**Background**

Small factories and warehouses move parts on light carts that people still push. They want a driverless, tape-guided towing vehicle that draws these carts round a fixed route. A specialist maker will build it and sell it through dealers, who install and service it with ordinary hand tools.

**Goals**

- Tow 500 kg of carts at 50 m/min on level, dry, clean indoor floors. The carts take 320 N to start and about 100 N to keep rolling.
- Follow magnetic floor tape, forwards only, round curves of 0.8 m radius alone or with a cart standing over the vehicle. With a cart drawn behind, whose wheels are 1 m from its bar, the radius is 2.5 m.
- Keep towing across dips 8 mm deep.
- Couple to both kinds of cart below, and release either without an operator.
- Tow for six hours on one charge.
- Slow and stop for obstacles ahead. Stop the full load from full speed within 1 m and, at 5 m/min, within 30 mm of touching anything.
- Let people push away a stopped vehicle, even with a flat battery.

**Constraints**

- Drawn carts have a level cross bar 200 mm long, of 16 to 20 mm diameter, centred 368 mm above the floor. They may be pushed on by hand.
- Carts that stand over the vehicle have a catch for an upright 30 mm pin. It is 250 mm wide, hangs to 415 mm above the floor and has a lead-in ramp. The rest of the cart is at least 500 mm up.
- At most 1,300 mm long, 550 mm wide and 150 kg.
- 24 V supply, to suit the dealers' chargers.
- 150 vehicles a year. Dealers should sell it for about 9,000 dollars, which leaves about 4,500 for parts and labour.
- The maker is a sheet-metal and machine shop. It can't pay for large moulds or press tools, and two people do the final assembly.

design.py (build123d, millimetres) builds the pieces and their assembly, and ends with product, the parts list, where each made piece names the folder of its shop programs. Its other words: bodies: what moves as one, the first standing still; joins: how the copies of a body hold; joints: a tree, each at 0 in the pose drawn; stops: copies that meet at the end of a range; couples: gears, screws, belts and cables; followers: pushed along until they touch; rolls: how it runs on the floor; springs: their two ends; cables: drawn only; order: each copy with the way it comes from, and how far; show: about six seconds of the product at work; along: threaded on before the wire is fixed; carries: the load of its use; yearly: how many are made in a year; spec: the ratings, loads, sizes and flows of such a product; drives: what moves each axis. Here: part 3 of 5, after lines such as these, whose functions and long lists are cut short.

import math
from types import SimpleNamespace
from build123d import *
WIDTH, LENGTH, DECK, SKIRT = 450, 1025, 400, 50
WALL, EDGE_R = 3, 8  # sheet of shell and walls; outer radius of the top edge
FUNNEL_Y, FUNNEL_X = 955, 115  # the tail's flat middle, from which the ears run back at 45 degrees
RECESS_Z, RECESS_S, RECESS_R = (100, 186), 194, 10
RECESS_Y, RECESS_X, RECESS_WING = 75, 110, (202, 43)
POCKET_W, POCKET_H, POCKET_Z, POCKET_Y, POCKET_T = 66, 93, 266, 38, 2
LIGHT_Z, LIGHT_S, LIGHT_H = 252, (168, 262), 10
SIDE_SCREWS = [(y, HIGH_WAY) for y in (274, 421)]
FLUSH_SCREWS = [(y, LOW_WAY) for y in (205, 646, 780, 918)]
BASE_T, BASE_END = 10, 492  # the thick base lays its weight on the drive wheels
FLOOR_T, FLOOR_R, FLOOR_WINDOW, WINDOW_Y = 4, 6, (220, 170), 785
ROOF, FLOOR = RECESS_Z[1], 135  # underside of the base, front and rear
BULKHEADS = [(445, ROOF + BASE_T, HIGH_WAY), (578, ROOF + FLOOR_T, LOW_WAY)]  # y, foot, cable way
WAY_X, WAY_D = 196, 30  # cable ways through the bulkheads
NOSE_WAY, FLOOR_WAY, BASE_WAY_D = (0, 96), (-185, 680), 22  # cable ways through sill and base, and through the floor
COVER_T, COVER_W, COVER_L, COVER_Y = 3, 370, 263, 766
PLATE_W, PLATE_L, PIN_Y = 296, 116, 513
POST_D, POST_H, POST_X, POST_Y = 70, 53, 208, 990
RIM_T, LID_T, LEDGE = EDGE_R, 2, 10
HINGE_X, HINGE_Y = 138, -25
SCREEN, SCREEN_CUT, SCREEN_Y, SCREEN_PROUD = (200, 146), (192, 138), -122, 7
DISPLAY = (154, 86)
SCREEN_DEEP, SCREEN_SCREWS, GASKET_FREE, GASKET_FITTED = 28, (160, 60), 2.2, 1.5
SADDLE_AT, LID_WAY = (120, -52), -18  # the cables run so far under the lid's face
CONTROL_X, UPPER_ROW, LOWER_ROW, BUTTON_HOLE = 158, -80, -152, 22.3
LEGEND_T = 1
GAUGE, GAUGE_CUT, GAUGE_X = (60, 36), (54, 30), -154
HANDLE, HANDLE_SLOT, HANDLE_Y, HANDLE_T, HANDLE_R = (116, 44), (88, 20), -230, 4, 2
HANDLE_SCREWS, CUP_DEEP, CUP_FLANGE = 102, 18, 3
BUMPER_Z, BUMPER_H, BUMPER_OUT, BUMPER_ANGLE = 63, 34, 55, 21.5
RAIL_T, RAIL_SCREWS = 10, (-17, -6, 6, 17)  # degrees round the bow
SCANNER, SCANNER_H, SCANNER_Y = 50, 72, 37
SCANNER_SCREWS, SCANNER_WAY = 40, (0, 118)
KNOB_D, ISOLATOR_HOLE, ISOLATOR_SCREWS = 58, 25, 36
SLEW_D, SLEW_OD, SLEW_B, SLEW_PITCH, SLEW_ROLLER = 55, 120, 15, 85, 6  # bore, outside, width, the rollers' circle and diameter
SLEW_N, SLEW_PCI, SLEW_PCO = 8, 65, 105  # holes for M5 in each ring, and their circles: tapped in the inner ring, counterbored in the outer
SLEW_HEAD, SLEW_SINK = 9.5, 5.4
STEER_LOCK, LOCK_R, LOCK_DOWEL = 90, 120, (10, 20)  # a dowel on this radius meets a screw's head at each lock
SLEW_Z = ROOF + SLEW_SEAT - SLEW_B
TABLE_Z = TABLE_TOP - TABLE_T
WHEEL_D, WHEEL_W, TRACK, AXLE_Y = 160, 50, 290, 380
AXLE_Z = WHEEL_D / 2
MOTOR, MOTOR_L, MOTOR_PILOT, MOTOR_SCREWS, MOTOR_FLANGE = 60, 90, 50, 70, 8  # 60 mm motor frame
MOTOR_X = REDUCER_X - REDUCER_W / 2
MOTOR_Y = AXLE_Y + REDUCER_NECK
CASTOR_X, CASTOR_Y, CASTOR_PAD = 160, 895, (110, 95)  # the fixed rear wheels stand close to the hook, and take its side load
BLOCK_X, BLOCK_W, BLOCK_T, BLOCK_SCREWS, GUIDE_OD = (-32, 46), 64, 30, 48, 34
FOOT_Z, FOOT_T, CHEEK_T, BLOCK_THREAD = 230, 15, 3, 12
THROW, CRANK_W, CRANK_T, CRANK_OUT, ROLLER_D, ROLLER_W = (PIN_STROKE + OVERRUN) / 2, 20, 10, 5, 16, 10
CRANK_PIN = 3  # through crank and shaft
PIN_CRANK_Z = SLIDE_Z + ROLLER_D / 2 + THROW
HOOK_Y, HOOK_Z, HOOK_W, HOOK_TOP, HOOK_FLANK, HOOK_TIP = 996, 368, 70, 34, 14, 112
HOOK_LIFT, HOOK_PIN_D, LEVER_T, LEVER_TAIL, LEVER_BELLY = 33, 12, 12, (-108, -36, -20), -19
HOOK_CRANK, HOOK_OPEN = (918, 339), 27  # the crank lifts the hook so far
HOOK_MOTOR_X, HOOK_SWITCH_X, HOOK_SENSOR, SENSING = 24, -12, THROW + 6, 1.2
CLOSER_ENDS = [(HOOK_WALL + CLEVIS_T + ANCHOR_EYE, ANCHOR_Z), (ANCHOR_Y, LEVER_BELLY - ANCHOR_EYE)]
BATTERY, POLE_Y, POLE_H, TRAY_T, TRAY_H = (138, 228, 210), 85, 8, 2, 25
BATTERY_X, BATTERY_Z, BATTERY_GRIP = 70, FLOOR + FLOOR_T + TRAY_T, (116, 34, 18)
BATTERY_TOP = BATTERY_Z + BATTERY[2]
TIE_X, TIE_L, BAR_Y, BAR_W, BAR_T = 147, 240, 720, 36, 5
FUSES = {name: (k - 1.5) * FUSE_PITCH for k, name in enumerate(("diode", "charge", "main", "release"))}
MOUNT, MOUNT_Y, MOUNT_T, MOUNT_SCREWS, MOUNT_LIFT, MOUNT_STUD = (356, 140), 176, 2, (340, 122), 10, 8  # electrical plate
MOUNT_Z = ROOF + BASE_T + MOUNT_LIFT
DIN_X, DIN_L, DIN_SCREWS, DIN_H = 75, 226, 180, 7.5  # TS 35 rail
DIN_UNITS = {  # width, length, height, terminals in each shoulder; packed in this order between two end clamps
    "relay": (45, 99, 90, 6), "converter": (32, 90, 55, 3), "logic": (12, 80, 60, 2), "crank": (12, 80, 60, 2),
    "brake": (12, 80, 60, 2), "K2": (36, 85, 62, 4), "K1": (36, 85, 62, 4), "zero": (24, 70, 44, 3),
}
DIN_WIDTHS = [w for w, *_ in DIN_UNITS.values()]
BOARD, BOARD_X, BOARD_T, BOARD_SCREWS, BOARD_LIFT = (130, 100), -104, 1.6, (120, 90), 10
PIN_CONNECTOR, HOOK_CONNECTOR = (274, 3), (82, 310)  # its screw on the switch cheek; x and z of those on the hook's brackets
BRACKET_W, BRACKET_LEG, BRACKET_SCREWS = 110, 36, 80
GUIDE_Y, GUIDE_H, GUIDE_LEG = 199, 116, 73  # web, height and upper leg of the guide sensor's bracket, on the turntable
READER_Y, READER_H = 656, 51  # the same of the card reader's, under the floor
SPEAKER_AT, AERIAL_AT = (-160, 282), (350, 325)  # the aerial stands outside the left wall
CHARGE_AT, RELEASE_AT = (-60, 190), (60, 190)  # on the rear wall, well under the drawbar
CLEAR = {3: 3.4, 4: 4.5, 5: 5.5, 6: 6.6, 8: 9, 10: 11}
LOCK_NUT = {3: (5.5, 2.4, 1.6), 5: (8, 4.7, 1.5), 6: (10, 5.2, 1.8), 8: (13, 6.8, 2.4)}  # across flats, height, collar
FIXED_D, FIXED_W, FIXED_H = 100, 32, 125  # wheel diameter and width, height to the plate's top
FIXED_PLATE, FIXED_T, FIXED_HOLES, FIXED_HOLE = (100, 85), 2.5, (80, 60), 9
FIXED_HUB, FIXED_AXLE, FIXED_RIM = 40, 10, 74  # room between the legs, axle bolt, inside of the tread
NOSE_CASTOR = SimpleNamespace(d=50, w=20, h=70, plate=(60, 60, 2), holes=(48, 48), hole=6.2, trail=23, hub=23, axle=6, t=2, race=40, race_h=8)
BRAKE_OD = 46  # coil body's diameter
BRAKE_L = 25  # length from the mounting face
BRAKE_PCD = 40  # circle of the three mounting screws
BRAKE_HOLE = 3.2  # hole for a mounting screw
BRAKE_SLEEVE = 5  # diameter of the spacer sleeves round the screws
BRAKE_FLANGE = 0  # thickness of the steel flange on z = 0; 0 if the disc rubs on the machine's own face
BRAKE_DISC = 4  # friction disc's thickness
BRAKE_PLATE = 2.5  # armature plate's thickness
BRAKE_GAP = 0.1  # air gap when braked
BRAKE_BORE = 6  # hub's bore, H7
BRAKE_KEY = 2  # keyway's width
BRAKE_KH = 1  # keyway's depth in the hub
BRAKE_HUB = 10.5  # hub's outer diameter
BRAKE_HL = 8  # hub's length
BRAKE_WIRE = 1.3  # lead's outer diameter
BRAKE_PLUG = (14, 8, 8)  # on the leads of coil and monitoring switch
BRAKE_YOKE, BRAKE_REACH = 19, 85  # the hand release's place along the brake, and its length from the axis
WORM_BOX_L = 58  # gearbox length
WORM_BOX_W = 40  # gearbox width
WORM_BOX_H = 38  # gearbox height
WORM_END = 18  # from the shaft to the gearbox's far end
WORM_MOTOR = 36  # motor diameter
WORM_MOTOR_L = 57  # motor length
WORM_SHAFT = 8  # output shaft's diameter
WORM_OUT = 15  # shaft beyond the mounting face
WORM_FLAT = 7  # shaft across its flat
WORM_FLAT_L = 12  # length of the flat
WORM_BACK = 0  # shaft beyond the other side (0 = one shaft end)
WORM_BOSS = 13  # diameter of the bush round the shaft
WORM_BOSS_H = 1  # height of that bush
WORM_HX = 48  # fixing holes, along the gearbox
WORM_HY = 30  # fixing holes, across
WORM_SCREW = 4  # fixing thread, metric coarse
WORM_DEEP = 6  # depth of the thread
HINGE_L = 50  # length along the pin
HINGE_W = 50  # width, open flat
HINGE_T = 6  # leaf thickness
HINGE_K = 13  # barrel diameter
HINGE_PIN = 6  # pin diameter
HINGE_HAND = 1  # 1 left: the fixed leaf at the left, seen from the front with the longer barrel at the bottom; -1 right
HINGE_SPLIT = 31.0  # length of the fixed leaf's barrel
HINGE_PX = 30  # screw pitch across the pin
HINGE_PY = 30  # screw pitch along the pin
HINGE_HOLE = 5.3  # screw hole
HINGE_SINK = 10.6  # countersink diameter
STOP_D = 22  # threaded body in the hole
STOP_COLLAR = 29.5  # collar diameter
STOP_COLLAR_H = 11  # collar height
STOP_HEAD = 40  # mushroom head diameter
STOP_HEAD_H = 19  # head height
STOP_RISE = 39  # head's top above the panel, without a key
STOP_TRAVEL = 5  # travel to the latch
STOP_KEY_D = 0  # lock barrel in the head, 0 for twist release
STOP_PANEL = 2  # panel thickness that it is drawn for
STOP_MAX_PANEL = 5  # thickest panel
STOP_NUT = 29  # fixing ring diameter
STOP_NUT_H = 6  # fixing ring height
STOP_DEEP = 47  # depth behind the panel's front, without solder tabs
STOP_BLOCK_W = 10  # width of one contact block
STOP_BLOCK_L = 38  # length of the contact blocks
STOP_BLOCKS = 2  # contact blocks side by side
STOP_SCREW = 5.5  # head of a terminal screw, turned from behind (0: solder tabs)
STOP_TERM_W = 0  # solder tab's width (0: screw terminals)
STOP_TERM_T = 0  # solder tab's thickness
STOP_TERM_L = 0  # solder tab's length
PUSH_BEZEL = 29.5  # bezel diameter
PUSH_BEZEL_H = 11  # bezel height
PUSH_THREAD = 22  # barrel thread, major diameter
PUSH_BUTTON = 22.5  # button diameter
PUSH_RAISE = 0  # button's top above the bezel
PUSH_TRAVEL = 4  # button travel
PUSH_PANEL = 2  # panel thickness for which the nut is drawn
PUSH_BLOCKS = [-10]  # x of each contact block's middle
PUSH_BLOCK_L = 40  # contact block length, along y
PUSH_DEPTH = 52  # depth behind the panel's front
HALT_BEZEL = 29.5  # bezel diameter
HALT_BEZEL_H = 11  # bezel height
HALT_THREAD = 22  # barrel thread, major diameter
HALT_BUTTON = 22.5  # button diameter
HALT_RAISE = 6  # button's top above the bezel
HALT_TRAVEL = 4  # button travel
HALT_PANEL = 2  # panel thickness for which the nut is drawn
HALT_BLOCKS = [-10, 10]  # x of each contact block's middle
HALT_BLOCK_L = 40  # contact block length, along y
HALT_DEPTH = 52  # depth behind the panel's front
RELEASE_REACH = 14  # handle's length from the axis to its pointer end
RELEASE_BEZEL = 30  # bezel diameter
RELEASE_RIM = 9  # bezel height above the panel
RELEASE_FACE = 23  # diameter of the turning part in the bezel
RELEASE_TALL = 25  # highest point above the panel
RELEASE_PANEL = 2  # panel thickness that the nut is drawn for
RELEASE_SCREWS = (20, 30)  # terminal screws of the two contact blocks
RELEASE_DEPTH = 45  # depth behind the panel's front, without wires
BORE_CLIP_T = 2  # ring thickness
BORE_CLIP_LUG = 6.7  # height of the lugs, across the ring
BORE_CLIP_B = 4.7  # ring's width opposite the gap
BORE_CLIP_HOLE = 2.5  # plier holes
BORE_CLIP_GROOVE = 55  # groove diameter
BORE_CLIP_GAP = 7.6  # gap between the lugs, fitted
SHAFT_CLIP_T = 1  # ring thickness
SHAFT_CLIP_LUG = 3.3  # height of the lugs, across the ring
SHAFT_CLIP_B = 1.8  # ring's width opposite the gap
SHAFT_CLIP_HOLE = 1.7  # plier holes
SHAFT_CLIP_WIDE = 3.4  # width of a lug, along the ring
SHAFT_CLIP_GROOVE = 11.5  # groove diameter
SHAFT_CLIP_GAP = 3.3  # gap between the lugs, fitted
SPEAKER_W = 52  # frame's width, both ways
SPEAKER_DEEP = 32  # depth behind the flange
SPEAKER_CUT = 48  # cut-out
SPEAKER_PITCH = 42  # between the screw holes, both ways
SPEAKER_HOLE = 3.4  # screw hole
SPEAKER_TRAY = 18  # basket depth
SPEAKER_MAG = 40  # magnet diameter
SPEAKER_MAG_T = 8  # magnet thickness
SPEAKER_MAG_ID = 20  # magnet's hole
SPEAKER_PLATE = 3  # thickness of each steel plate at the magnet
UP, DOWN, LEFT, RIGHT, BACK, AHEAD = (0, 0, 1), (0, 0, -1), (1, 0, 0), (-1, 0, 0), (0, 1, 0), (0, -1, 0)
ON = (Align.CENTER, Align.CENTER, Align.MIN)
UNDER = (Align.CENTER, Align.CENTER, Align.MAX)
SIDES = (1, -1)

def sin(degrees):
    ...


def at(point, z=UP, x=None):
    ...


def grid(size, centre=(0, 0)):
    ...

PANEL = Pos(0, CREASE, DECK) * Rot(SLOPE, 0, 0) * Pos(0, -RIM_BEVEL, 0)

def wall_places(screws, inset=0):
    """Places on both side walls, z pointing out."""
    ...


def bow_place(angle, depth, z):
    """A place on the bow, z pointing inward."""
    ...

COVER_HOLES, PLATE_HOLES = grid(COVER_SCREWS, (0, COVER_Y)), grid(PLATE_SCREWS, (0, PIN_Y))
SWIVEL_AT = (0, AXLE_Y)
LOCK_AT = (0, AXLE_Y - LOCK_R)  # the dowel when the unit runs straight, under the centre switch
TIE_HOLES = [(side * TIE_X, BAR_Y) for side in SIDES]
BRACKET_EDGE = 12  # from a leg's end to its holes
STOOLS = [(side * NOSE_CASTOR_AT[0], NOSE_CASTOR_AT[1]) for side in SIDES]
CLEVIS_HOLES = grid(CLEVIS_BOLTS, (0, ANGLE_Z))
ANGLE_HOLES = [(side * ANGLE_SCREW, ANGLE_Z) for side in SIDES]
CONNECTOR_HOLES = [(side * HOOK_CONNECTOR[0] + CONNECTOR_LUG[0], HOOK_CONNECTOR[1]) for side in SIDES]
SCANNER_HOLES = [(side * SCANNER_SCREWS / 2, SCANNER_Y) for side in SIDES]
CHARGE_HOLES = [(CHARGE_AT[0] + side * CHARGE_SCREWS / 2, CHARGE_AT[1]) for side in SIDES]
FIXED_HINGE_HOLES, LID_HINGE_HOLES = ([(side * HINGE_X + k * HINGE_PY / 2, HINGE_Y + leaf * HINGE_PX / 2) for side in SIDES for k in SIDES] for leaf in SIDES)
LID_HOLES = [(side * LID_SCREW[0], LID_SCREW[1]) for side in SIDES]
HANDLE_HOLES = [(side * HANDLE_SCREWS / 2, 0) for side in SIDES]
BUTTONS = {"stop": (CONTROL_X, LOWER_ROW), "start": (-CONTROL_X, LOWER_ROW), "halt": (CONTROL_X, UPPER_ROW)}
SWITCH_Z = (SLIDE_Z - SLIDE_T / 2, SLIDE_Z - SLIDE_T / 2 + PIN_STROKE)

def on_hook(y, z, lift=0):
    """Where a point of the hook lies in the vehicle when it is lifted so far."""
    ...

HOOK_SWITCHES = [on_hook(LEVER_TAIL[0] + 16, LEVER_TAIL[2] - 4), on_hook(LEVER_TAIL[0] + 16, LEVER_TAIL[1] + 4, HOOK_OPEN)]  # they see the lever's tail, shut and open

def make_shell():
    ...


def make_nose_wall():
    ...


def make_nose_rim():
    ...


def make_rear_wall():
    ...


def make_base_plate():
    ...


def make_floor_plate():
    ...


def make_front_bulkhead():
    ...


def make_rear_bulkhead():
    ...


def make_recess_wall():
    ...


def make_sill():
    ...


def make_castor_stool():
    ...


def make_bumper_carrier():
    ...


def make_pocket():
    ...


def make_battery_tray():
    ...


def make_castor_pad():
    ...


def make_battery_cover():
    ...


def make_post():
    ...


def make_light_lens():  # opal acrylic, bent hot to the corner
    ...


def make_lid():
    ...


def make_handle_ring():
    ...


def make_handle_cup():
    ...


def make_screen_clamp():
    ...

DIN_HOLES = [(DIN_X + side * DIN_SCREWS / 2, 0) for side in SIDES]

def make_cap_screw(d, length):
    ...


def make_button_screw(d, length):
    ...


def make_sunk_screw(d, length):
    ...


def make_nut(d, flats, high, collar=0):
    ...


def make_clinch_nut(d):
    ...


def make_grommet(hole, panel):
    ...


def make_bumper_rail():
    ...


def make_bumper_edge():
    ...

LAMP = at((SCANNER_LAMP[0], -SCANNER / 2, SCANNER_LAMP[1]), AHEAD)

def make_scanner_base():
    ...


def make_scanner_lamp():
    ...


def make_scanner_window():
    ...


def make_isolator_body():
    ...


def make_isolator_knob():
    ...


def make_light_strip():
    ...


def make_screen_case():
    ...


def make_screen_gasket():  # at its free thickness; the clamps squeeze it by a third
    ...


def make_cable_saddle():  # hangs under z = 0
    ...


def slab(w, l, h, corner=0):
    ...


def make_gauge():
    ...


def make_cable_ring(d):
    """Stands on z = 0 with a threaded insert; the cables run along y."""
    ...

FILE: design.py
# ---- Catalogue units
def make_slew_outer_ring():
    p, h, c = SLEW_PITCH / 2, SLEW_ROLLER * sin(45), SLEW_B / 2
    with BuildPart() as ring:
        with BuildSketch(Plane.XZ):
            with BuildLine():  # the V is the rollers' track
                Polyline((p + 0.25, 0), (SLEW_OD / 2, 0), (SLEW_OD / 2, SLEW_B), (p + 0.25, SLEW_B), (p + 0.25, c + h), (p + 0.25 + h, c), (p + 0.25, c - h), close=True)
            make_face()
        revolve(axis=Axis.Z)
        chamfer(ring.edges().filter_by(GeomType.CIRCLE).group_by(SortBy.RADIUS)[-1], SLEW_B * 0.05)
        with Locations((0, 0, SLEW_B)):
            with PolarLocations(SLEW_PCO / 2, SLEW_N):
                CounterBoreHole(CLEAR[5] / 2, SLEW_HEAD / 2, SLEW_SINK)
    return ring.part


def make_slew_inner_ring():
    p, h, c = SLEW_PITCH / 2, SLEW_ROLLER * sin(45), SLEW_B / 2
    with BuildPart() as ring:
        with BuildSketch(Plane.XZ):
            with BuildLine():
                Polyline((SLEW_D / 2, 0), (p - 0.25, 0), (p - 0.25, c - h), (p, c - h), (p + h, c), (p, c + h), (p - 0.25, c + h), (p - 0.25, SLEW_B), (SLEW_D / 2, SLEW_B), close=True)
            make_face()
        revolve(axis=Axis.Z)
        chamfer(ring.edges().filter_by(GeomType.CIRCLE).group_by(SortBy.RADIUS)[0], SLEW_B * 0.05)
        with PolarLocations(SLEW_PCI / 2, SLEW_N):
            Hole(5 / 2)
    return ring.part


def make_fixed_bracket():
    z = FIXED_D / 2 - FIXED_H
    with BuildPart() as bracket:
        with BuildSketch():
            RectangleRounded(*FIXED_PLATE, 8)
            with GridLocations(*FIXED_HOLES, 2, 2):
                Circle(FIXED_HOLE / 2, mode=Mode.SUBTRACT)
        extrude(amount=-FIXED_T)
        for side in SIDES:  # the legs taper from the plate to the axle
            with BuildSketch(Plane.XZ.offset(side * (FIXED_HUB + FIXED_T) / 2)):
                with Locations((0, -FIXED_T / 2)):
                    Rectangle(FIXED_PLATE[0] * 0.56, FIXED_T)
                with Locations((0, z)):
                    Circle(FIXED_AXLE * 1.3)
                make_hull()
            extrude(amount=FIXED_T / 2, both=True)
            with BuildSketch(Plane.XZ.offset(side * (FIXED_HUB / 2 + FIXED_T + FIXED_AXLE * 0.3))):  # bolt head and nut
                with Locations((0, z)):
                    RegularPolygon(FIXED_AXLE * 0.8, 6, major_radius=False)
            extrude(amount=FIXED_AXLE * 0.3, both=True)
        with Locations(Location((0, 0, z), (90, 0, 0))):
            Cylinder(FIXED_AXLE / 2, FIXED_HUB + 2 * FIXED_T)
    return bracket.part


def make_fixed_wheel():
    with BuildPart() as wheel:
        with Locations(Location((0, 0, FIXED_D / 2 - FIXED_H), (90, 0, 0))):
            Cylinder(FIXED_D / 2, FIXED_W)
            fillet(wheel.edges().filter_by(GeomType.CIRCLE), FIXED_W * 0.22)
            Cylinder(FIXED_RIM / 2, FIXED_W, mode=Mode.SUBTRACT)
            Cylinder(FIXED_RIM / 2, FIXED_W * 0.4)  # the wheel's web, set in from the tread
            Cylinder(FIXED_AXLE * 1.15, FIXED_HUB - 0.4)
            Cylinder(FIXED_AXLE / 2 + 0.1, FIXED_HUB, mode=Mode.SUBTRACT)
    return wheel.part

def make_castor_plate(c):
    with BuildPart() as plate:
        with Locations((0, 0, -c.plate[2] / 2)):
            Box(*c.plate)
        fillet(plate.edges().filter_by(Axis.Z), 2.5 * c.plate[2])
        with GridLocations(*c.holes, 2, 2):
            Hole(c.hole / 2)
        with Locations((0, 0, -c.plate[2])):  # upper ball race
            Cone(0.36 * c.race, 0.46 * c.race, 0.45 * c.race_h, rotation=(180, 0, 0), align=(Align.CENTER, Align.CENTER, Align.MIN))
        floor = c.plate[2] + c.race_h + c.t
        with Locations((0, 0, -floor / 2 - 0.2)):  # king pin, riveted under the fork
            Cylinder(c.axle / 2 + 1, floor + 0.4 - c.plate[2])
        with Locations((0, 0, -floor - 0.2)):
            Cone(0.8 * c.axle + 1, 0.6 * c.axle, 0.3 * c.axle, rotation=(180, 0, 0), align=(Align.CENTER, Align.CENTER, Align.MIN))
        Cylinder(0.8 * c.axle, c.plate[2], mode=Mode.SUBTRACT)  # the pin's head lies sunk in the plate
    return plate.part


def make_castor_fork(c):
    top, axle = -c.plate[2] - c.race_h, c.d / 2 - c.h
    with BuildPart() as fork:
        with BuildSketch(Plane.YZ):  # bent sheet: a crown and two legs
            with Locations((0, top - c.h)):
                RectangleRounded(c.hub + 2 * c.t, 2 * c.h, 2.5 * c.t)
                RectangleRounded(c.hub, 2 * c.h - 2 * c.t, 1.5 * c.t, mode=Mode.SUBTRACT)
        extrude(amount=2 * c.d, both=True)
        with BuildSketch(Plane.XZ):  # outline from the side
            with Locations((-c.trail, axle)):
                Circle(1.3 * c.axle)
            with Locations((0, top - c.race_h / 2)):
                Rectangle(c.race, c.race_h)
            make_hull()
        extrude(amount=c.d, both=True, mode=Mode.INTERSECT)
        with Locations((0, 0, top)):  # lower ball race
            Cone(c.race / 2, 0.46 * c.race, 0.5 * c.race_h, align=(Align.CENTER, Align.CENTER, Align.MIN))
        with Locations((0, 0, top)):
            Cylinder(c.axle / 2 + 1.1, 3 * c.race_h, mode=Mode.SUBTRACT)
        with Locations(Location((-c.trail, 0, axle), (90, 0, 0))):
            Cylinder(c.axle / 2, c.hub + 2 * c.t + 1.6 * c.axle)
        for side in (-1, 1):  # bolt head and nut
            with BuildSketch(Plane((-c.trail, side * (c.hub / 2 + c.t), axle), (1, 0, 0), (0, side, 0))):
                RegularPolygon(0.8 * c.axle, 6, major_radius=False)
            extrude(amount=0.65 * c.axle)
    return fork.part


def make_castor_wheel(c):
    with BuildPart() as wheel:
        with Locations(Location((-c.trail, 0, c.d / 2 - c.h), (90, 0, 0))):
            Cylinder(c.d / 2, c.w)
        fillet(wheel.edges().filter_by(GeomType.CIRCLE), 0.16 * c.w)
        for side in (-1, 1):
            with Locations(Location((-c.trail, side * c.w / 2, c.d / 2 - c.h), (90, 0, 0))):
                Cylinder(0.38 * c.d, 0.06 * c.w, mode=Mode.SUBTRACT)  # the rim lies in from the tread
                Cylinder(0.33 * c.d, 0.6 * c.w, mode=Mode.SUBTRACT)
        with Locations(Location((-c.trail, 0, c.d / 2 - c.h), (90, 0, 0))):
            Cylinder(0.9 * c.axle + 2, c.hub - 0.4)
            Cylinder(c.axle / 2 + 0.1, 2 * c.hub, mode=Mode.SUBTRACT)
    return wheel.part


def brake_helper(d, low, high):
    """Upright round bars where the three screws pass."""
    with BuildPart() as bars:
        with Locations(*[(BRAKE_PCD / 2 * math.cos(math.radians(a)), BRAKE_PCD / 2 * math.sin(math.radians(a)), (low + high) / 2) for a in (90, 210, 330)]):
            Cylinder(d / 2, high - low)
    return bars.part


def make_brake_body():
    low = BRAKE_FLANGE + BRAKE_DISC + BRAKE_PLATE + BRAKE_GAP
    with BuildPart() as body:
        with Locations((0, 0, (low + BRAKE_L) / 2)):
            Cylinder(BRAKE_OD / 2, BRAKE_L - low)
        chamfer(body.edges().group_by(Axis.Z)[-1], 0.01 * BRAKE_OD)
        with Locations((0, 0, BRAKE_L)):
            Cylinder(BRAKE_PCD * 0.36, 1.6, mode=Mode.SUBTRACT)  # shallow recess on the back
        add(brake_helper(BRAKE_SLEEVE, 0, low + 1))
        if BRAKE_FLANGE:
            with Locations((0, 0, BRAKE_FLANGE / 2)):
                Cylinder(BRAKE_OD / 2, BRAKE_FLANGE)
        with Locations((0, 0, BRAKE_L / 2)):
            Cylinder(BRAKE_HUB / 2 + 0.5, BRAKE_L, mode=Mode.SUBTRACT)
        add(brake_helper(BRAKE_HOLE, 0, BRAKE_L), mode=Mode.SUBTRACT)
        with Locations((0, -BRAKE_OD / 2, low + 0.3 * (BRAKE_L - low))):
            Box(2 * BRAKE_WIRE + 1, 6, BRAKE_WIRE + 1, mode=Mode.SUBTRACT)  # where the leads come out
    return body.part


def make_brake_plate():
    low = BRAKE_FLANGE + BRAKE_DISC
    with BuildPart() as plate:
        with Locations((0, 0, low + BRAKE_PLATE / 2)):
            Cylinder(BRAKE_OD / 2 - 0.5, BRAKE_PLATE)
            Cylinder(BRAKE_HUB / 2 + 0.5, BRAKE_PLATE, mode=Mode.SUBTRACT)
        add(brake_helper(BRAKE_SLEEVE + 0.4, low, low + BRAKE_PLATE), mode=Mode.SUBTRACT)  # it slides on the sleeves
    return plate.part


def make_brake_rotor():
    with BuildPart() as rotor:
        with Locations((0, 0, BRAKE_FLANGE + BRAKE_DISC / 2)):
            Cylinder((BRAKE_PCD - BRAKE_SLEEVE) / 2 - 1, BRAKE_DISC)
        with Locations((0, 0, BRAKE_FLANGE + BRAKE_HL / 2)):
            Cylinder(BRAKE_HUB / 2, BRAKE_HL)
            Cylinder(BRAKE_BORE / 2, BRAKE_HL, mode=Mode.SUBTRACT)
            Box(BRAKE_KEY, BRAKE_BORE / 2 + BRAKE_KH, BRAKE_HL, align=(Align.CENTER, Align.MIN, Align.CENTER), mode=Mode.SUBTRACT)
    return rotor.part


BRAKE_LEADS = (0, -BRAKE_OD / 2 - 12, 0.7 * (BRAKE_FLANGE + BRAKE_DISC + BRAKE_PLATE + BRAKE_GAP) + 0.3 * BRAKE_L)  # the middle of their plug


def make_brake_leads():
    _, y, z = BRAKE_LEADS
    with BuildPart() as leads:
        with Locations(*[at((side * 0.55 * BRAKE_WIRE, 2.75 - BRAKE_OD / 2, z), AHEAD) for side in SIDES]):
            Cylinder(BRAKE_WIRE / 2, -y - BRAKE_OD / 2, align=ON)
        with Locations(BRAKE_LEADS):
            Box(*BRAKE_PLUG)
    return leads.part


def make_brake_lever():
    """The hand release: a yoke on two pins, with its monitoring switch, and a handle that latches when it is pulled back."""
    yoke = BRAKE_OD / 2 + 3.5
    with BuildPart() as lever:
        with BuildSketch(Plane.XY.offset(BRAKE_YOKE)):
            Circle(yoke)
            Circle(BRAKE_OD / 2 + 1, mode=Mode.SUBTRACT)
            with Locations((-4, 0)):
                Rectangle(2 * yoke, 2 * yoke, align=(Align.MIN, Align.CENTER), mode=Mode.INTERSECT)
        extrude(amount=3, both=True)
        with Locations(*[at((0, side * BRAKE_OD / 2, BRAKE_YOKE), (0, side, 0)) for side in SIDES]):
            Cylinder(2, 2, align=ON)
        with Locations(at((yoke - 1, 0, BRAKE_YOKE), LEFT, UP)):
            Box(10, 16, 12, align=ON)
            Cylinder(3, BRAKE_REACH - yoke, align=ON)
        with Locations(at((BRAKE_REACH, 0, BRAKE_YOKE), LEFT)):
            Cylinder(6, 22, align=UNDER)
    return lever.part


def make_worm_gearbox():
    mid = WORM_END - WORM_BOX_L / 2
    with BuildPart() as gearbox:
        with Locations((mid, 0, -WORM_BOX_H / 2)):
            Box(WORM_BOX_L, WORM_BOX_W, WORM_BOX_H)
        fillet(gearbox.edges().filter_by(Axis.Z), 3)
        with BuildSketch(Plane.XY.offset(-2)):
            with Locations((mid, 0)):
                RectangleRounded(WORM_BOX_L, WORM_BOX_W, 3)
                RectangleRounded(WORM_BOX_L - 0.8, WORM_BOX_W - 0.8, 2.6, mode=Mode.SUBTRACT)
        extrude(amount=-0.4, mode=Mode.SUBTRACT)  # the joint under the cover plate
        with Locations((0, 0, WORM_BOSS_H / 2)):
            Cylinder(WORM_BOSS / 2, WORM_BOSS_H)
        with Locations((0, 0, -WORM_BOX_H / 2)):
            Cylinder(WORM_SHAFT / 2 + 0.05, 2 * WORM_BOX_H, mode=Mode.SUBTRACT)
        with Locations(*[(mid + x * WORM_HX / 2, y * WORM_HY / 2, -WORM_DEEP / 2) for x in (-1, 1) for y in (-1, 1)]):
            Cylinder(WORM_SCREW / 2, WORM_DEEP, mode=Mode.SUBTRACT)
    return gearbox.part


def make_worm_motor():
    back = WORM_END - WORM_BOX_L - WORM_MOTOR_L
    with BuildPart() as motor:
        with Locations(Location((back + WORM_MOTOR_L / 2, 0, -WORM_BOX_H / 2), (0, 90, 0))):
            Cylinder(WORM_MOTOR / 2, WORM_MOTOR_L)
        fillet(motor.faces().sort_by(Axis.X)[0].edges(), 1.5)
        with Locations(Location((back - 1.2, 0, -WORM_BOX_H / 2), (0, 90, 0))):
            Cylinder(WORM_MOTOR * 0.2, 2.4)  # the rear bearing
    return motor.part


def make_worm_tags():
    back = WORM_END - WORM_BOX_L - WORM_MOTOR_L
    with BuildPart() as tags:
        with Locations((back - 4, WORM_MOTOR * 0.33, -WORM_BOX_H / 2), (back - 4, -WORM_MOTOR * 0.33, -WORM_BOX_H / 2)):
            Box(8, 0.5, 2.8)
            Cylinder(0.6, 3, rotation=(90, 0, 0), mode=Mode.SUBTRACT)
    return tags.part


def make_worm_shaft():
    with BuildPart() as shaft:
        with Locations((0, 0, (WORM_OUT - WORM_BOX_H - WORM_BACK) / 2)):
            Cylinder(WORM_SHAFT / 2, WORM_OUT + WORM_BOX_H + WORM_BACK)
        chamfer(shaft.edges().filter_by(GeomType.CIRCLE), 0.4)
        with Locations((WORM_FLAT, 0, WORM_OUT - WORM_FLAT_L / 2)):
            Box(WORM_SHAFT, WORM_SHAFT, WORM_FLAT_L, mode=Mode.SUBTRACT)
        with Locations(at((0, 0, CRANK_OUT + CRANK_T / 2), BACK)):
            Hole(CRANK_PIN / 2)
        if WORM_BACK:
            with Locations((WORM_FLAT, 0, WORM_FLAT_L / 2 - WORM_BOX_H - WORM_BACK)):
                Box(WORM_SHAFT, WORM_SHAFT, WORM_FLAT_L, mode=Mode.SUBTRACT)
    return shaft.part


def hinge_helper(side, low, high):
    """A leaf whose barrel reaches from low to high along the pin."""
    inner = HINGE_K / 2 + 0.3
    with BuildPart() as leaf:
        with Locations((side * (HINGE_W / 2 + inner) / 2, 0, HINGE_T / 2)):
            Box(HINGE_W / 2 - inner, HINGE_L, HINGE_T)
        fillet(leaf.edges().filter_by(Axis.Z).sort_by(lambda e: side * e.center().X)[-2:], 3)
        chamfer(leaf.faces().sort_by(Axis.Z)[-1].edges().sort_by(lambda e: side * e.center().X)[1:], 0.6)
        with Locations((side * (inner + 0.1) / 2, (low + high) / 2, HINGE_T / 2)):
            Box(inner + 0.1, high - low, HINGE_T)
        with Locations(Location((0, (low + high) / 2, HINGE_K / 2), (90, 0, 0))):
            Cylinder(HINGE_K / 2, high - low)
            Cylinder(HINGE_PIN / 2 + 0.02, high - low, mode=Mode.SUBTRACT)
        with Locations((side * HINGE_PX / 2, -HINGE_PY / 2, HINGE_T), (side * HINGE_PX / 2, HINGE_PY / 2, HINGE_T)):
            CounterSinkHole(HINGE_HOLE / 2, HINGE_SINK / 2, counter_sink_angle=90)
    return leaf.part


def make_hinge_fixed_leaf():
    return hinge_helper(-HINGE_HAND, -HINGE_L / 2, HINGE_SPLIT - HINGE_L / 2)


def make_hinge_moving_leaf():
    return hinge_helper(HINGE_HAND, HINGE_SPLIT - HINGE_L / 2 + 0.2, HINGE_L / 2)


def make_hinge_pin():
    with BuildPart() as pin:
        with Locations(Location((0, 0, HINGE_K / 2), (90, 0, 0))):
            Cylinder(HINGE_PIN / 2, HINGE_L - 1)  # held in the fixed leaf; the moving one rubs on it
    return pin.part


def make_stop_body():
    with BuildPart() as body:
        Cylinder(STOP_COLLAR / 2, STOP_COLLAR_H, align=(Align.CENTER, Align.CENTER, Align.MIN))
        fillet(body.edges().group_by(Axis.Z)[-1], 1.2)
        Cylinder(STOP_D / 2, STOP_MAX_PANEL + STOP_NUT_H + 2, rotation=(180, 0, 0), align=(Align.CENTER, Align.CENTER, Align.MIN))
        with Locations((0, 0, STOP_COLLAR_H)):
            Cylinder(0.41 * STOP_D + 0.15, 2 * STOP_TRAVEL + 2, mode=Mode.SUBTRACT)  # the head's stem slides here
    return body.part


def make_stop_head():
    with BuildPart() as head:
        with Locations((0, 0, STOP_RISE - STOP_HEAD_H / 2)):
            Cylinder(STOP_HEAD / 2, STOP_HEAD_H)
        fillet(head.edges().group_by(Axis.Z)[-1], 0.5 * STOP_HEAD_H)
        fillet(head.edges().group_by(Axis.Z)[0], 1.5)
        with Locations((0, 0, STOP_COLLAR_H - 0.8)):
            Cylinder(0.41 * STOP_D, STOP_RISE - STOP_COLLAR_H - 2, align=(Align.CENTER, Align.CENTER, Align.MIN))
        if STOP_KEY_D:
            with Locations((0, 0, STOP_RISE - 1)):
                Cylinder(STOP_KEY_D / 2, 5, align=(Align.CENTER, Align.CENTER, Align.MIN))
            with Locations((0, 0, STOP_RISE + 4)):
                Box(2, 0.55 * STOP_KEY_D, 6, mode=Mode.SUBTRACT)  # keyway
        else:
            with BuildSketch(Plane.XY.offset(STOP_RISE)):  # arrows that show the way to turn
                for a in (0, 120, 240):
                    SlotArc(CenterArc((0, 0), 0.19 * STOP_HEAD, a, 60), 0.035 * STOP_HEAD)
                    with Locations(Location((0.19 * STOP_HEAD * math.cos(math.radians(a)), 0.19 * STOP_HEAD * math.sin(math.radians(a)), 0), (0, 0, a + 30))):
                        RegularPolygon(0.07 * STOP_HEAD, 3)
            extrude(amount=-0.7, mode=Mode.SUBTRACT)
    return head.part


def make_stop_nut():
    with BuildPart() as nut:
        with Locations((0, 0, -STOP_PANEL - STOP_NUT_H / 2)):
            Cylinder(STOP_NUT / 2, STOP_NUT_H)
            with PolarLocations(STOP_NUT / 2, 12):
                Cylinder(0.05 * STOP_NUT, STOP_NUT_H, mode=Mode.SUBTRACT)
            Cylinder(STOP_D / 2, STOP_NUT_H, mode=Mode.SUBTRACT)
    return nut.part


def make_stop_contacts():
    top = -STOP_MAX_PANEL - STOP_NUT_H - 2
    with BuildPart() as contacts:
        with Locations((0, 0, top - 3)):
            Box(STOP_COLLAR, STOP_COLLAR, 6)  # coupling on the body's end
        fillet(contacts.edges().filter_by(Axis.Z), 2)
        with Locations((0, 0, (top - 6 - STOP_DEEP) / 2)):
            with GridLocations(STOP_BLOCK_W, 0, STOP_BLOCKS, 1):
                Box(STOP_BLOCK_W - 0.3, STOP_BLOCK_L, STOP_DEEP + top - 6)
        if STOP_SCREW:
            with GridLocations(STOP_BLOCK_W, STOP_BLOCK_L, STOP_BLOCKS, 2):
                with Locations((0, 0, 8 - STOP_DEEP)):
                    Box(4.5, 12, 4.5, mode=Mode.SUBTRACT)  # the wire goes in at the block's end
            with GridLocations(STOP_BLOCK_W, STOP_BLOCK_L - 10, STOP_BLOCKS, 2):
                with Locations((0, 0, -STOP_DEEP)):
                    Cylinder(STOP_SCREW / 2 + 0.5, 6, mode=Mode.SUBTRACT)
                with Locations((0, 0, 2.2 - STOP_DEEP)):
                    Cylinder(STOP_SCREW / 2, 2.4)  # terminal screw, sunk
                with Locations((0, 0, 1 - STOP_DEEP)):
                    Box(STOP_SCREW, 1, 1.6, mode=Mode.SUBTRACT)
        else:
            with Locations((0, 0, -STOP_DEEP - STOP_TERM_L / 2)):
                with GridLocations(STOP_BLOCK_W, STOP_BLOCK_L - 1.6 * STOP_TERM_W, STOP_BLOCKS, 2):
                    Box(STOP_TERM_W, STOP_TERM_T, STOP_TERM_L)
    return contacts.part


def make_push_barrel():
    with BuildPart() as barrel:
        with Locations((0, 0, PUSH_BEZEL_H / 2)):
            Cylinder(PUSH_BEZEL / 2, PUSH_BEZEL_H)
        chamfer(barrel.edges().sort_by(Axis.Z)[-1], 2.2)
        with Locations((0, 0, -9)):
            Cylinder(PUSH_THREAD / 2, 18)
        with Locations((0, 0, 1)):
            Cylinder(PUSH_BUTTON / 2 + 0.15, 20, align=(Align.CENTER, Align.CENTER, Align.MIN), mode=Mode.SUBTRACT)
        with Locations((0, PUSH_THREAD / 2, -0.8)):
            Box(3, 2.4, 1.6)  # key for the notch in the panel
    return barrel.part


def make_push_button():
    with BuildPart() as button:
        with Locations((0, 0, 1.2 + PUSH_TRAVEL)):
            Cylinder(PUSH_BUTTON / 2, PUSH_BEZEL_H + PUSH_RAISE - 1.2 - PUSH_TRAVEL, align=(Align.CENTER, Align.CENTER, Align.MIN))
        fillet(button.edges().sort_by(Axis.Z)[-1], 0.8)
    return button.part


def make_push_nut():
    with BuildPart() as nut:
        with BuildSketch(Plane.XY.offset(-PUSH_PANEL)):
            Circle(14)
            with PolarLocations(14, 12):
                Circle(1, mode=Mode.SUBTRACT)  # grips for the ring spanner
            Circle(PUSH_THREAD / 2 + 0.05, mode=Mode.SUBTRACT)
        extrude(amount=-5)
    return nut.part


def make_push_blocks():
    with BuildPart() as blocks:
        with BuildSketch(Plane.XY.offset(-14)):
            RectangleRounded(30, PUSH_BLOCK_L, 2)  # collar that clips on the barrel
        extrude(amount=-10)
        with Locations((0, 0, -14)):
            Cylinder(PUSH_THREAD / 2 + 0.05, 8, mode=Mode.SUBTRACT)
        with Locations(*[(x, 0, -12 - PUSH_DEPTH / 2) for x in PUSH_BLOCKS]):
            Box(9.6, PUSH_BLOCK_L - 2, PUSH_DEPTH - 24)
        with Locations(*[(x, s * (PUSH_BLOCK_L / 2 - 6), -PUSH_DEPTH) for x in PUSH_BLOCKS for s in (-1, 1)]):
            Cylinder(3.3, 8, mode=Mode.SUBTRACT)  # terminal screws
        with Locations(*[(x, s * (PUSH_BLOCK_L / 2 - 6), -PUSH_DEPTH + 3) for x in PUSH_BLOCKS for s in (-1, 1)]):
            Cylinder(2.8, 2.4)
            Box(6, 0.8, 1.2, align=(Align.CENTER, Align.CENTER, Align.MAX), mode=Mode.SUBTRACT)
    return blocks.part


def make_halt_barrel():
    with BuildPart() as barrel:
        with Locations((0, 0, HALT_BEZEL_H / 2)):
            Cylinder(HALT_BEZEL / 2, HALT_BEZEL_H)
        chamfer(barrel.edges().sort_by(Axis.Z)[-1], 2.2)
        with Locations((0, 0, -9)):
            Cylinder(HALT_THREAD / 2, 18)
        with Locations((0, 0, 1)):
            Cylinder(HALT_BUTTON / 2 + 0.15, 20, align=(Align.CENTER, Align.CENTER, Align.MIN), mode=Mode.SUBTRACT)
        with Locations((0, HALT_THREAD / 2, -0.8)):
            Box(3, 2.4, 1.6)  # key for the notch in the panel
    return barrel.part


def make_halt_button():
    with BuildPart() as button:
        with Locations((0, 0, 1.2 + HALT_TRAVEL)):
            Cylinder(HALT_BUTTON / 2, HALT_BEZEL_H + HALT_RAISE - 1.2 - HALT_TRAVEL, align=(Align.CENTER, Align.CENTER, Align.MIN))
        fillet(button.edges().sort_by(Axis.Z)[-1], 0.8)
    return button.part


def make_halt_nut():
    with BuildPart() as nut:
        with BuildSketch(Plane.XY.offset(-HALT_PANEL)):
            Circle(14)
            with PolarLocations(14, 12):
                Circle(1, mode=Mode.SUBTRACT)  # grips for the ring spanner
            Circle(HALT_THREAD / 2 + 0.05, mode=Mode.SUBTRACT)
        extrude(amount=-5)
    return nut.part


def make_halt_blocks():
    with BuildPart() as blocks:
        with BuildSketch(Plane.XY.offset(-14)):
            RectangleRounded(30, HALT_BLOCK_L, 2)  # collar that clips on the barrel
        extrude(amount=-10)
        with Locations((0, 0, -14)):
            Cylinder(HALT_THREAD / 2 + 0.05, 8, mode=Mode.SUBTRACT)
        with Locations(*[(x, 0, -12 - HALT_DEPTH / 2) for x in HALT_BLOCKS]):
            Box(9.6, HALT_BLOCK_L - 2, HALT_DEPTH - 24)
        with Locations(*[(x, s * (HALT_BLOCK_L / 2 - 6), -HALT_DEPTH) for x in HALT_BLOCKS for s in (-1, 1)]):
            Cylinder(3.3, 8, mode=Mode.SUBTRACT)  # terminal screws
        with Locations(*[(x, s * (HALT_BLOCK_L / 2 - 6), -HALT_DEPTH + 3) for x in HALT_BLOCKS for s in (-1, 1)]):
            Cylinder(2.8, 2.4)
            Box(6, 0.8, 1.2, align=(Align.CENTER, Align.CENTER, Align.MAX), mode=Mode.SUBTRACT)
    return blocks.part


def make_release_head():
    with BuildPart() as head:
        with Locations((0, 0, RELEASE_RIM / 2)):
            Cylinder(RELEASE_BEZEL / 2, RELEASE_RIM)
        chamfer(head.edges().group_by(Axis.Z)[-1], 1.5)
        with Locations((0, 0, -8)):
            Cylinder(11, 16)  # M22 barrel through the panel
        with Locations((0, 11.5, -0.4 * RELEASE_PANEL)):
            Box(3, 2.4, 0.8 * RELEASE_PANEL)  # lug that sits in the hole's notch
        with Locations((0, 0, RELEASE_RIM / 2 + 1)):
            Cylinder(RELEASE_FACE / 2 + 0.15, RELEASE_RIM - 2, mode=Mode.SUBTRACT)  # pocket for the turning part
        with Locations((0, 0, -9)):
            Cylinder(8, 14, mode=Mode.SUBTRACT)
        with Locations((0, 9.5, -15)):
            Box(3, 4, 2, mode=Mode.SUBTRACT)  # notch that keys the contact carrier
    return head.part


def make_release_nut():
    with BuildPart() as nut:
        with Locations((0, 0, -RELEASE_PANEL - 2.5)):
            Cylinder(14.3, 5)
            Cylinder(11, 5, mode=Mode.SUBTRACT)
            with PolarLocations(14.6, 12):
                Cylinder(1.2, 5, mode=Mode.SUBTRACT)  # grips for the ring spanner
    return nut.part


def make_release_handle():
    with BuildPart() as handle:
        with Locations((0, 0, RELEASE_RIM / 2 + 1.25)):
            Cylinder(RELEASE_FACE / 2, RELEASE_RIM - 1.5)
        with BuildSketch(Plane.XY.offset(RELEASE_RIM + 0.3)):
            with Locations((0, (RELEASE_REACH - 13) / 2)):
                RectangleRounded(8, RELEASE_REACH + 13, 3.5)
        extrude(amount=RELEASE_TALL - RELEASE_RIM - 0.3, taper=3)
        fillet(handle.edges().group_by(Axis.Z)[-1], 0.8)
    return handle.part


def make_release_blocks():
    deep = RELEASE_DEPTH - 20
    with BuildPart() as block:
        with Locations((0, 0, -16)):
            Box(30, 34, 8)  # carrier, clamped on the barrel
        with Locations((0, 0, -14)):
            Cylinder(11.05, 4, mode=Mode.SUBTRACT)
        with Locations((0, 9.75, -15.1)):
            Box(3, 3.5, 1.8)
        with Locations((0, 0, -20 - deep / 2)):
            with GridLocations(RELEASE_SCREWS[0], 0, 2, 1):
                Box(9.8, 40, deep)
        with Locations((0, 0, -RELEASE_DEPTH)):
            with GridLocations(*RELEASE_SCREWS, 2, 2):
                Cylinder(3.3, 8, mode=Mode.SUBTRACT)
        with Locations((0, 0, -RELEASE_DEPTH + 3)):
            with GridLocations(*RELEASE_SCREWS, 2, 2):
                Cylinder(2.9, 2)  # terminal screws
                with Locations((0, 0, -1)):
                    Box(5, 0.8, 1.2, mode=Mode.SUBTRACT)
    return block.part


def make_bore_clip_ring():
    outer = BORE_CLIP_GROOVE / 2  # it presses on the groove's floor
    reach, across = outer - BORE_CLIP_LUG + BORE_CLIP_HOLE, BORE_CLIP_GAP / 2 + BORE_CLIP_HOLE  # a plier hole from the middle of the ring, and of the gap
    turn = math.asin(across / reach)
    with BuildPart() as ring:
        with BuildSketch() as flat:
            Circle(outer + BORE_CLIP_B)
            with Locations((0, -0.2 * BORE_CLIP_B)):
                Circle(outer - 0.8 * BORE_CLIP_B, mode=Mode.SUBTRACT)  # off centre: the ring thins towards its lugs
            with Locations(Location((0, 0, 0), (0, 0, math.degrees(turn)))):
                with Locations((-BORE_CLIP_GAP / 4, -outer)):
                    Rectangle(2 * BORE_CLIP_HOLE + BORE_CLIP_GAP / 2, 2 * BORE_CLIP_LUG)
            mirror(about=Plane.YZ)
            Circle(outer, mode=Mode.INTERSECT)
            Rectangle(BORE_CLIP_GAP, 2 * outer, align=(Align.CENTER, Align.MAX), mode=Mode.SUBTRACT)
            fillet(flat.vertices(), 0.2 * BORE_CLIP_B)
            with Locations(*[(side * across, -reach * math.cos(turn)) for side in (-1, 1)]):
                Circle(BORE_CLIP_HOLE / 2, mode=Mode.SUBTRACT)  # for the pliers
        extrude(amount=BORE_CLIP_T)
    return ring.part


def make_shaft_clip_ring():
    inner = SHAFT_CLIP_GROOVE / 2  # it sits on the groove's floor
    across = SHAFT_CLIP_GAP / 2 + SHAFT_CLIP_WIDE / 2  # from the middle to a plier hole
    with BuildPart() as ring:
        with BuildSketch() as flat:
            with Locations((0, 0.2 * SHAFT_CLIP_B)):
                Circle(inner + 0.8 * SHAFT_CLIP_B)  # off centre: the ring thins towards its lugs
            with Locations((-across, -0.6 * inner), (across, -0.6 * inner)):
                Rectangle(SHAFT_CLIP_WIDE, inner + SHAFT_CLIP_LUG, align=(Align.CENTER, Align.MAX))
            Circle(inner + SHAFT_CLIP_LUG, mode=Mode.INTERSECT)
            Circle(inner, mode=Mode.SUBTRACT)
            Rectangle(SHAFT_CLIP_GAP, inner + 2 * SHAFT_CLIP_LUG, align=(Align.CENTER, Align.MAX), mode=Mode.SUBTRACT)
            fillet(flat.vertices(), 0.15 * SHAFT_CLIP_B)
            down = math.sqrt((inner + SHAFT_CLIP_LUG - SHAFT_CLIP_HOLE) ** 2 - across**2)
            with Locations((-across, -down), (across, -down)):
                Circle(SHAFT_CLIP_HOLE / 2, mode=Mode.SUBTRACT)  # for the pliers
        extrude(amount=SHAFT_CLIP_T)
    return ring.part


def make_speaker_frame():
    a, b = SPEAKER_CUT / 2 - 1.5, min(SPEAKER_MAG / 2 + 3, SPEAKER_CUT / 2 - 2)
    with BuildPart() as frame:
        with BuildSketch(Plane.XZ):  # 0.8 mm sheet, pressed to a bowl
            with BuildLine():
                Polyline((0, -SPEAKER_TRAY), (b, -SPEAKER_TRAY), (a + 0.9, 0), (a + 0.9, 0.8), (a, 0.8), (b - 0.9, -SPEAKER_TRAY + 0.8), (0, -SPEAKER_TRAY + 0.8), close=True)
            make_face()
        revolve(axis=Axis.Z)
        with PolarLocations((a + b) / 2, 4):
            with Locations((0, 0, -SPEAKER_TRAY * 0.48)):
                Box(12, SPEAKER_CUT * 0.42, SPEAKER_TRAY * 0.5, mode=Mode.SUBTRACT)  # windows behind the cone
        with BuildSketch():
            with BuildSketch(mode=Mode.PRIVATE) as rounds:
                Circle(SPEAKER_W / 2)
                with GridLocations(SPEAKER_PITCH, SPEAKER_PITCH, 2, 2):
                    Circle(SPEAKER_HOLE)
            make_hull(rounds.sketch.edges())
            Circle(a, mode=Mode.SUBTRACT)
            with GridLocations(SPEAKER_PITCH, SPEAKER_PITCH, 2, 2):
                Circle(SPEAKER_HOLE / 2, mode=Mode.SUBTRACT)
        extrude(amount=0.8)
        with Locations((0, 0, -SPEAKER_TRAY), (0, 0, -SPEAKER_TRAY - SPEAKER_PLATE - SPEAKER_MAG_T)):
            Cylinder(SPEAKER_MAG / 2 - 1, SPEAKER_PLATE, align=(Align.CENTER, Align.CENTER, Align.MAX))
        with Locations((0, 0, -SPEAKER_TRAY)):
            Cylinder(SPEAKER_MAG_ID / 2 - 2, SPEAKER_DEEP - SPEAKER_TRAY, align=(Align.CENTER, Align.CENTER, Align.MAX))  # the pole
    return frame.part


def make_speaker_magnet():
    with BuildPart() as magnet:
        with Locations((0, 0, -SPEAKER_TRAY - SPEAKER_PLATE)):
            Cylinder(SPEAKER_MAG / 2, SPEAKER_MAG_T, align=(Align.CENTER, Align.CENTER, Align.MAX))
            Cylinder(SPEAKER_MAG_ID / 2, SPEAKER_MAG_T, align=(Align.CENTER, Align.CENTER, Align.MAX), mode=Mode.SUBTRACT)
        chamfer(magnet.edges().filter_by(GeomType.CIRCLE), 0.5)
    return magnet.part


def make_speaker_cone():
    a, c, low, roll = SPEAKER_CUT / 2 - 1.5, SPEAKER_MAG_ID / 2 - 1.4, -SPEAKER_TRAY + 2.5, 0.08 * SPEAKER_W
    with BuildPart() as cone:
        with BuildSketch(Plane.XZ):  # edge, half-round roll, cone and dust cap: one curve drawn twice, 0.4 mm apart
            with BuildLine():
                for z in (0.8, 1.2):
                    Line((a + 1.5, z), (a - 0.5, z))
                    ThreePointArc((a - 0.5, z), (a - 0.5 - roll / 2, z + 0.35 * roll), (a - 0.5 - roll, z))
                    Line((a - 0.5 - roll, z), (c, low + z))
                    ThreePointArc((c, low + z), (c / 2, low + z + 0.26 * c), (0, low + z + 0.35 * c))
                Line((a + 1.5, 0.8), (a + 1.5, 1.2))
                Line((0, low + 0.35 * c + 0.8), (0, low + 0.35 * c + 1.2))
            make_face()
        revolve(axis=Axis.Z)
        with BuildSketch(Plane.XY.offset(0.8)):  # the card ring that holds the edge down
            Circle(SPEAKER_W / 2 - 0.5)
            Circle(a + 0.5, mode=Mode.SUBTRACT)
            with GridLocations(SPEAKER_PITCH, SPEAKER_PITCH, 2, 2):
                Circle(SPEAKER_HOLE, mode=Mode.SUBTRACT)
        extrude(amount=1.2)
    return cone.part


def make_speaker_terminals():
    inner = SPEAKER_MAG / 2 - 0.9
    long = min(SPEAKER_CUT / 2 - 0.8, SPEAKER_MAG / 2 + 8) - inner  # so that the tags pass the cut-out
    with BuildPart() as terminals:
        with Locations((0, -inner, -SPEAKER_TRAY)):
            Box(10, 2.8, 1, align=(Align.CENTER, Align.MAX, Align.MAX))  # fibre board under the bowl's floor
        with Locations((-3, -inner, -SPEAKER_TRAY - 1), (3, -inner, -SPEAKER_TRAY - 1)):
            Box(2.4, long, 0.5, align=(Align.CENTER, Align.MAX, Align.MAX))
    return terminals.part


# ---- Places of the sub-assemblies
MODULES = [at((0, AXLE_Y, AXLE_Z), (side, 0, 0), AHEAD) for side in SIDES]
MOTORS = [at((side * MOTOR_X, MOTOR_Y, AXLE_Z), AHEAD, LEFT) for side in SIDES]
BRAKES = [at((side * MOTOR_X, MOTOR_Y + MOTOR_L, AXLE_Z), BACK, LEFT) for side in SIDES]
SLEW = at((*SWIVEL_AT, SLEW_Z + SLEW_B), DOWN, LEFT)
CASTORS = [at((side * CASTOR_X, CASTOR_Y, FIXED_H), UP, BACK) for side in SIDES]
NOSE_CASTORS = [Pos(*place, NOSE_CASTOR.h) for place in STOOLS]
WORMS = [at((BLOCK_X[1] + CHEEK_T, PIN_Y, PIN_CRANK_Z), RIGHT, UP), at((HOOK_MOTOR_X, *HOOK_CRANK), RIGHT, UP)]
CRANKS = [WORMS[0], WORMS[1] * Rot(0, 0, 180)]  # the pin's roller is down, the hook's up
ROLLERS = [crank * Pos(-THROW, 0, CRANK_OUT + CRANK_T) for crank in CRANKS]
CENTRE_FACE = TABLE_Z + LOCK_DOWEL[1] + SENSING
SWITCHES = [  # pin down and up, hook's crank parked, hook shut and open, drive unit straight
    *(at((BLOCK_X[0], PIN_Y, z), RIGHT) for z in SWITCH_Z),
    at((HOOK_MOTOR_X - CRANK_OUT + SENSING, HOOK_CRANK[0], HOOK_CRANK[1] + HOOK_SENSOR), LEFT),
    *(at((-LEVER_T / 2 - SENSING, *place), RIGHT) for place in HOOK_SWITCHES),
    at((*LOCK_AT, CENTRE_FACE), UP, LEFT),
]
SWITCH_NUTS = [CHEEK_T] * 2 + [CRANK_OUT - SENSING] + [WALL - HOOK_SWITCH_X - LEVER_T / 2 - SENSING] * 2 + [ROOF + BASE_T - CENTRE_FACE]  # from each switch's face
CONNECTORS = [  # on the pin unit, the hook's drive and the hook's switch bracket
    at((BLOCK_X[0] - CHEEK_T, PIN_Y + PIN_CONNECTOR[1], PIN_CONNECTOR[0]), RIGHT, UP),
    *(at((x, FUNNEL_Y - 2 * WALL, z), AHEAD, UP) for x, z in CONNECTOR_HOLES),
]
LEVER, CLEVIS = at((-LEVER_T / 2, HOOK_Y, HOOK_Z), LEFT, BACK), at((0, FUNNEL_Y, HOOK_Z), BACK, RIGHT)
CLOSER = [Vector(0, *on_hook(*end)) for end in CLOSER_ENDS]
RELEASE = at((RELEASE_AT[0], FUNNEL_Y, RELEASE_AT[1]), BACK, RIGHT)
HINGES = [PANEL * Pos(side * HINGE_X, HINGE_Y) * Rot(0, 0, -90) for side in SIDES]
LIGHTS = [Pos(0, 0, LIGHT_Z) * Rot(0, turn, 0) for turn in (0, 180)]
BRACKETS = [Pos(0, GUIDE_Y, TABLE_Z), Pos(0, READER_Y, FLOOR)]
SENSORS = [bracket * Pos(0, WALL - BRACKET_LEG + BRACKET_EDGE, -high) for bracket, high in zip(BRACKETS, (GUIDE_H, READER_H))]
POLES = [at((side * BATTERY_X, COVER_Y + end * POLE_Y, BATTERY_TOP + POLE_H), UP, way) for side, end, way in ((1, -1, RIGHT), (1, 1, RIGHT), (-1, 1, LEFT), (-1, -1, AHEAD))]
ISOLATOR = at((0, POCKET_Y + POCKET_T, POCKET_Z), AHEAD, LEFT)

CONTROLS = {name: PANEL * Pos(*place, LEGEND_T) for name, place in BUTTONS.items()}
PUSHES = [CONTROLS["start"], CONTROLS["halt"]]
SPEAKER = Pos(*SPEAKER_AT, ROOF) * Rot(180, 0, 0)
DIN_TOP, BOARD_Z, BAR_TOP = MOUNT_Z + MOUNT_T + DIN_H, MOUNT_Z + BOARD_LIFT, BATTERY_TOP + BAR_T
ON_RAIL = {name: Pos(DIN_X - sum(DIN_WIDTHS) / 2 + sum(DIN_WIDTHS[:k]) + DIN_WIDTHS[k] / 2, MOUNT_Y, DIN_TOP) for k, name in enumerate(DIN_UNITS)}
ON_BAR = {name: Pos(x, BAR_Y, BAR_TOP) for name, x in FUSES.items()}


def rows(places, z, way=UP, frame=Location()):
    return [frame * at((x, y, z), way) for x, y in places]


def copies(piece, places, frames=(Location(),)):
    return [frame * place * piece for frame in frames for place in places]


def each(piece, frames, z=0):
    return copies(piece, [Pos(0, 0, z)], frames)


def rear_places(places, y, way):
    return [at((x, y, z), way) for x, z in places]


if __name__ == "__main__":
    assembly = Compound(children=[
        Location() * make_shell(),  # Shell-1
        Location() * make_nose_wall(),  # Nose wall-1
        PANEL * make_nose_rim(),  # Nose rim-1
        Location() * make_rear_wall(),  # Rear wall-1
        Location() * make_base_plate(),  # Base plate-1
        Location() * make_floor_plate(),  # Floor plate-1
        at((0, *BULKHEADS[0][:2]), AHEAD, LEFT) * make_front_bulkhead(),  # Front bulkhead-1
        at((0, *BULKHEADS[1][:2]), AHEAD, LEFT) * make_rear_bulkhead(),  # Rear bulkhead-1
        Location() * make_recess_wall(),  # Recess wall-1
        Pos(0, 0, RECESS_Z[0] - WALL) * make_sill(),  # Sill-1
        Location() * make_bumper_carrier(),  # Bumper carrier-1
        Location() * make_pocket(),  # Pocket-1
        Pos(0, COVER_Y, FLOOR + FLOOR_T) * make_battery_tray(),  # Battery tray-1
        *each(make_castor_pad(), CASTORS),  # Castor pad
        *each(make_castor_stool(), NOSE_CASTORS),  # Castor stool
        *copies(make_clinch_nut(6), [*rows(PLATE_HOLES, DECK - WALL, DOWN), *rows(TIE_HOLES, FLOOR, DOWN), *rear_places(CLEVIS_HOLES, FUNNEL_Y - 2 * WALL, AHEAD), *(p for stool in NOSE_CASTORS for p in rows(grid(NOSE_CASTOR.holes), WALL, UP, stool))]),  # Clinch nut M6
        *copies(make_clinch_nut(4), [*rows(COVER_HOLES, DECK - WALL, DOWN), *rear_places(CHARGE_HOLES, FUNNEL_Y - WALL, AHEAD), *rear_places(ANGLE_HOLES, FUNNEL_Y - 2 * WALL, AHEAD), *rows(DIN_HOLES, MOUNT_Z, DOWN, Pos(0, MOUNT_Y))]),  # Clinch nut M4

        Pos(0, COVER_Y, DECK + COVER_T) * make_battery_cover(),  # Battery cover-1
        *copies(make_sunk_screw(4, 10), rows(COVER_HOLES, DECK + COVER_T)),  # Cover screw
        *copies(make_post(), [Pos(side * POST_X, POST_Y, DECK) for side in SIDES]),  # Post
        *copies(make_cap_screw(10, 20), [at((side * POST_X, POST_Y, DECK - WALL), DOWN) for side in SIDES]),  # Post screw
        *each(make_light_lens(), LIGHTS),  # Light lens
        *each(make_light_strip(), LIGHTS),  # Light strip
        Pos(0, 0, BUMPER_Z) * make_bumper_rail(),  # Bumper rail-1
        Pos(0, 0, BUMPER_Z) * make_bumper_edge(),  # Bumper edge-1
        *copies(make_button_screw(6, 12), [bow_place(a, 2 * WALL + 0.03, BUMPER_Z) for a in RAIL_SCREWS]),  # Bumper screw
        Pos(0, SCANNER_Y, RECESS_Z[0]) * make_scanner_base(),  # Scanner base-1
        Pos(0, SCANNER_Y, RECESS_Z[0]) * make_scanner_window(),  # Scanner window-1
        Pos(0, SCANNER_Y, RECESS_Z[0]) * LAMP * make_scanner_lamp(),  # Scanner lamp-1
        *copies(make_button_screw(3, 8), rows(SCANNER_HOLES, RECESS_Z[0] - WALL, DOWN)),  # Scanner screw
        ISOLATOR * make_isolator_body(),  # Isolator body-1
        ISOLATOR * make_isolator_knob(),  # Isolator knob-1
        *copies(make_button_screw(4, 10), rows(grid((ISOLATOR_SCREWS, ISOLATOR_SCREWS)), POCKET_T, UP, ISOLATOR)),  # Isolator screw
        *copies(make_cable_ring(4), [place * Rot(180, 0, 0) for place in wall_places(SIDE_SCREWS, WALL)]),  # Cable ring M4
        *copies(make_button_screw(4, 10), wall_places(SIDE_SCREWS)),  # Side screw
        *copies(make_cable_ring(3), [place * Rot(180, 0, 0) for place in wall_places(FLUSH_SCREWS, WALL)]),  # Cable ring M3
        *copies(make_sunk_screw(3, 10), wall_places(FLUSH_SCREWS)),  # Flush screw
        *copies(make_grommet(WAY_D, WALL), [at((side * WAY_X, y, z), BACK) for y, _, z in BULKHEADS for side in SIDES]),  # Bulkhead grommet
        Pos(*NOSE_WAY, ROOF + BASE_T) * make_grommet(BASE_WAY_D, BASE_T),  # Base grommet-1
        Pos(*FLOOR_WAY, FLOOR + FLOOR_T) * make_grommet(BASE_WAY_D, FLOOR_T),  # Floor grommet-1
        Pos(*NOSE_WAY, RECESS_Z[0]) * make_grommet(BASE_WAY_D, WALL),  # Sill grommet-1
        at((SCANNER_WAY[0], RECESS_Y + WALL, SCANNER_WAY[1]), BACK) * make_grommet(BASE_WAY_D, WALL),  # Scanner grommet-1

        PANEL * make_lid(),  # Lid-1
        *each(make_hinge_fixed_leaf(), HINGES),  # Hinge fixed leaf
        *each(make_hinge_moving_leaf(), HINGES),  # Hinge moving leaf
        *each(make_hinge_pin(), HINGES),  # Hinge pin
        *copies(make_sunk_screw(5, 14), rows(FIXED_HINGE_HOLES, HINGE_T + 0.3, UP, PANEL)),  # Hinge screw
        *copies(make_sunk_screw(5, 16), rows(LID_HINGE_HOLES, HINGE_T + 0.3, UP, PANEL)),  # Leaf screw
        *copies(make_nut(5, *LOCK_NUT[5]), rows(LID_HINGE_HOLES, -LID_T, DOWN, PANEL)),  # Hinge nut
        *copies(make_button_screw(4, 8), rows(LID_HOLES, 0, UP, PANEL)),  # Lid screw
        PANEL * Pos(0, SCREEN_Y) * make_screen_case(),  # Screen case-1
        PANEL * Pos(0, SCREEN_Y, SCREEN_PROUD - 2.5) * slab(*DISPLAY, 1.5),  # Screen glass-1
        PANEL * Pos(0, SCREEN_Y) * make_screen_gasket(),  # Screen gasket-1
        *copies(make_cable_saddle(), [PANEL * Pos(side * SADDLE_AT[0], SADDLE_AT[1], -LID_T) for side in SIDES]),  # Cable saddle
        *copies(make_screen_clamp(), [PANEL * at((side * SCREEN_SCREWS[0] / 2, SCREEN_Y, -SCREEN_DEEP), UP, (side, 0, 0)) for side in SIDES]),  # Screen clamp
        *copies(make_button_screw(4, 8), rows(grid(SCREEN_SCREWS, (0, SCREEN_Y)), -SCREEN_DEEP - LID_T, DOWN, PANEL)),  # Screen screw
        PANEL * Pos(GAUGE_X, UPPER_ROW) * make_gauge(),  # Charge gauge-1
        PANEL * Pos(0, HANDLE_Y, HANDLE_T) * make_handle_ring(),  # Handle ring-1
        PANEL * Pos(0, HANDLE_Y, -LID_T) * make_handle_cup(),  # Handle cup-1
        *copies(make_sunk_screw(3, 14), rows(HANDLE_HOLES, HANDLE_T, UP, PANEL * Pos(0, HANDLE_Y))),  # Handle screw
        *copies(make_nut(3, *LOCK_NUT[3]), rows(HANDLE_HOLES, -LID_T - CUP_FLANGE, DOWN, PANEL * Pos(0, HANDLE_Y))),  # Handle nut
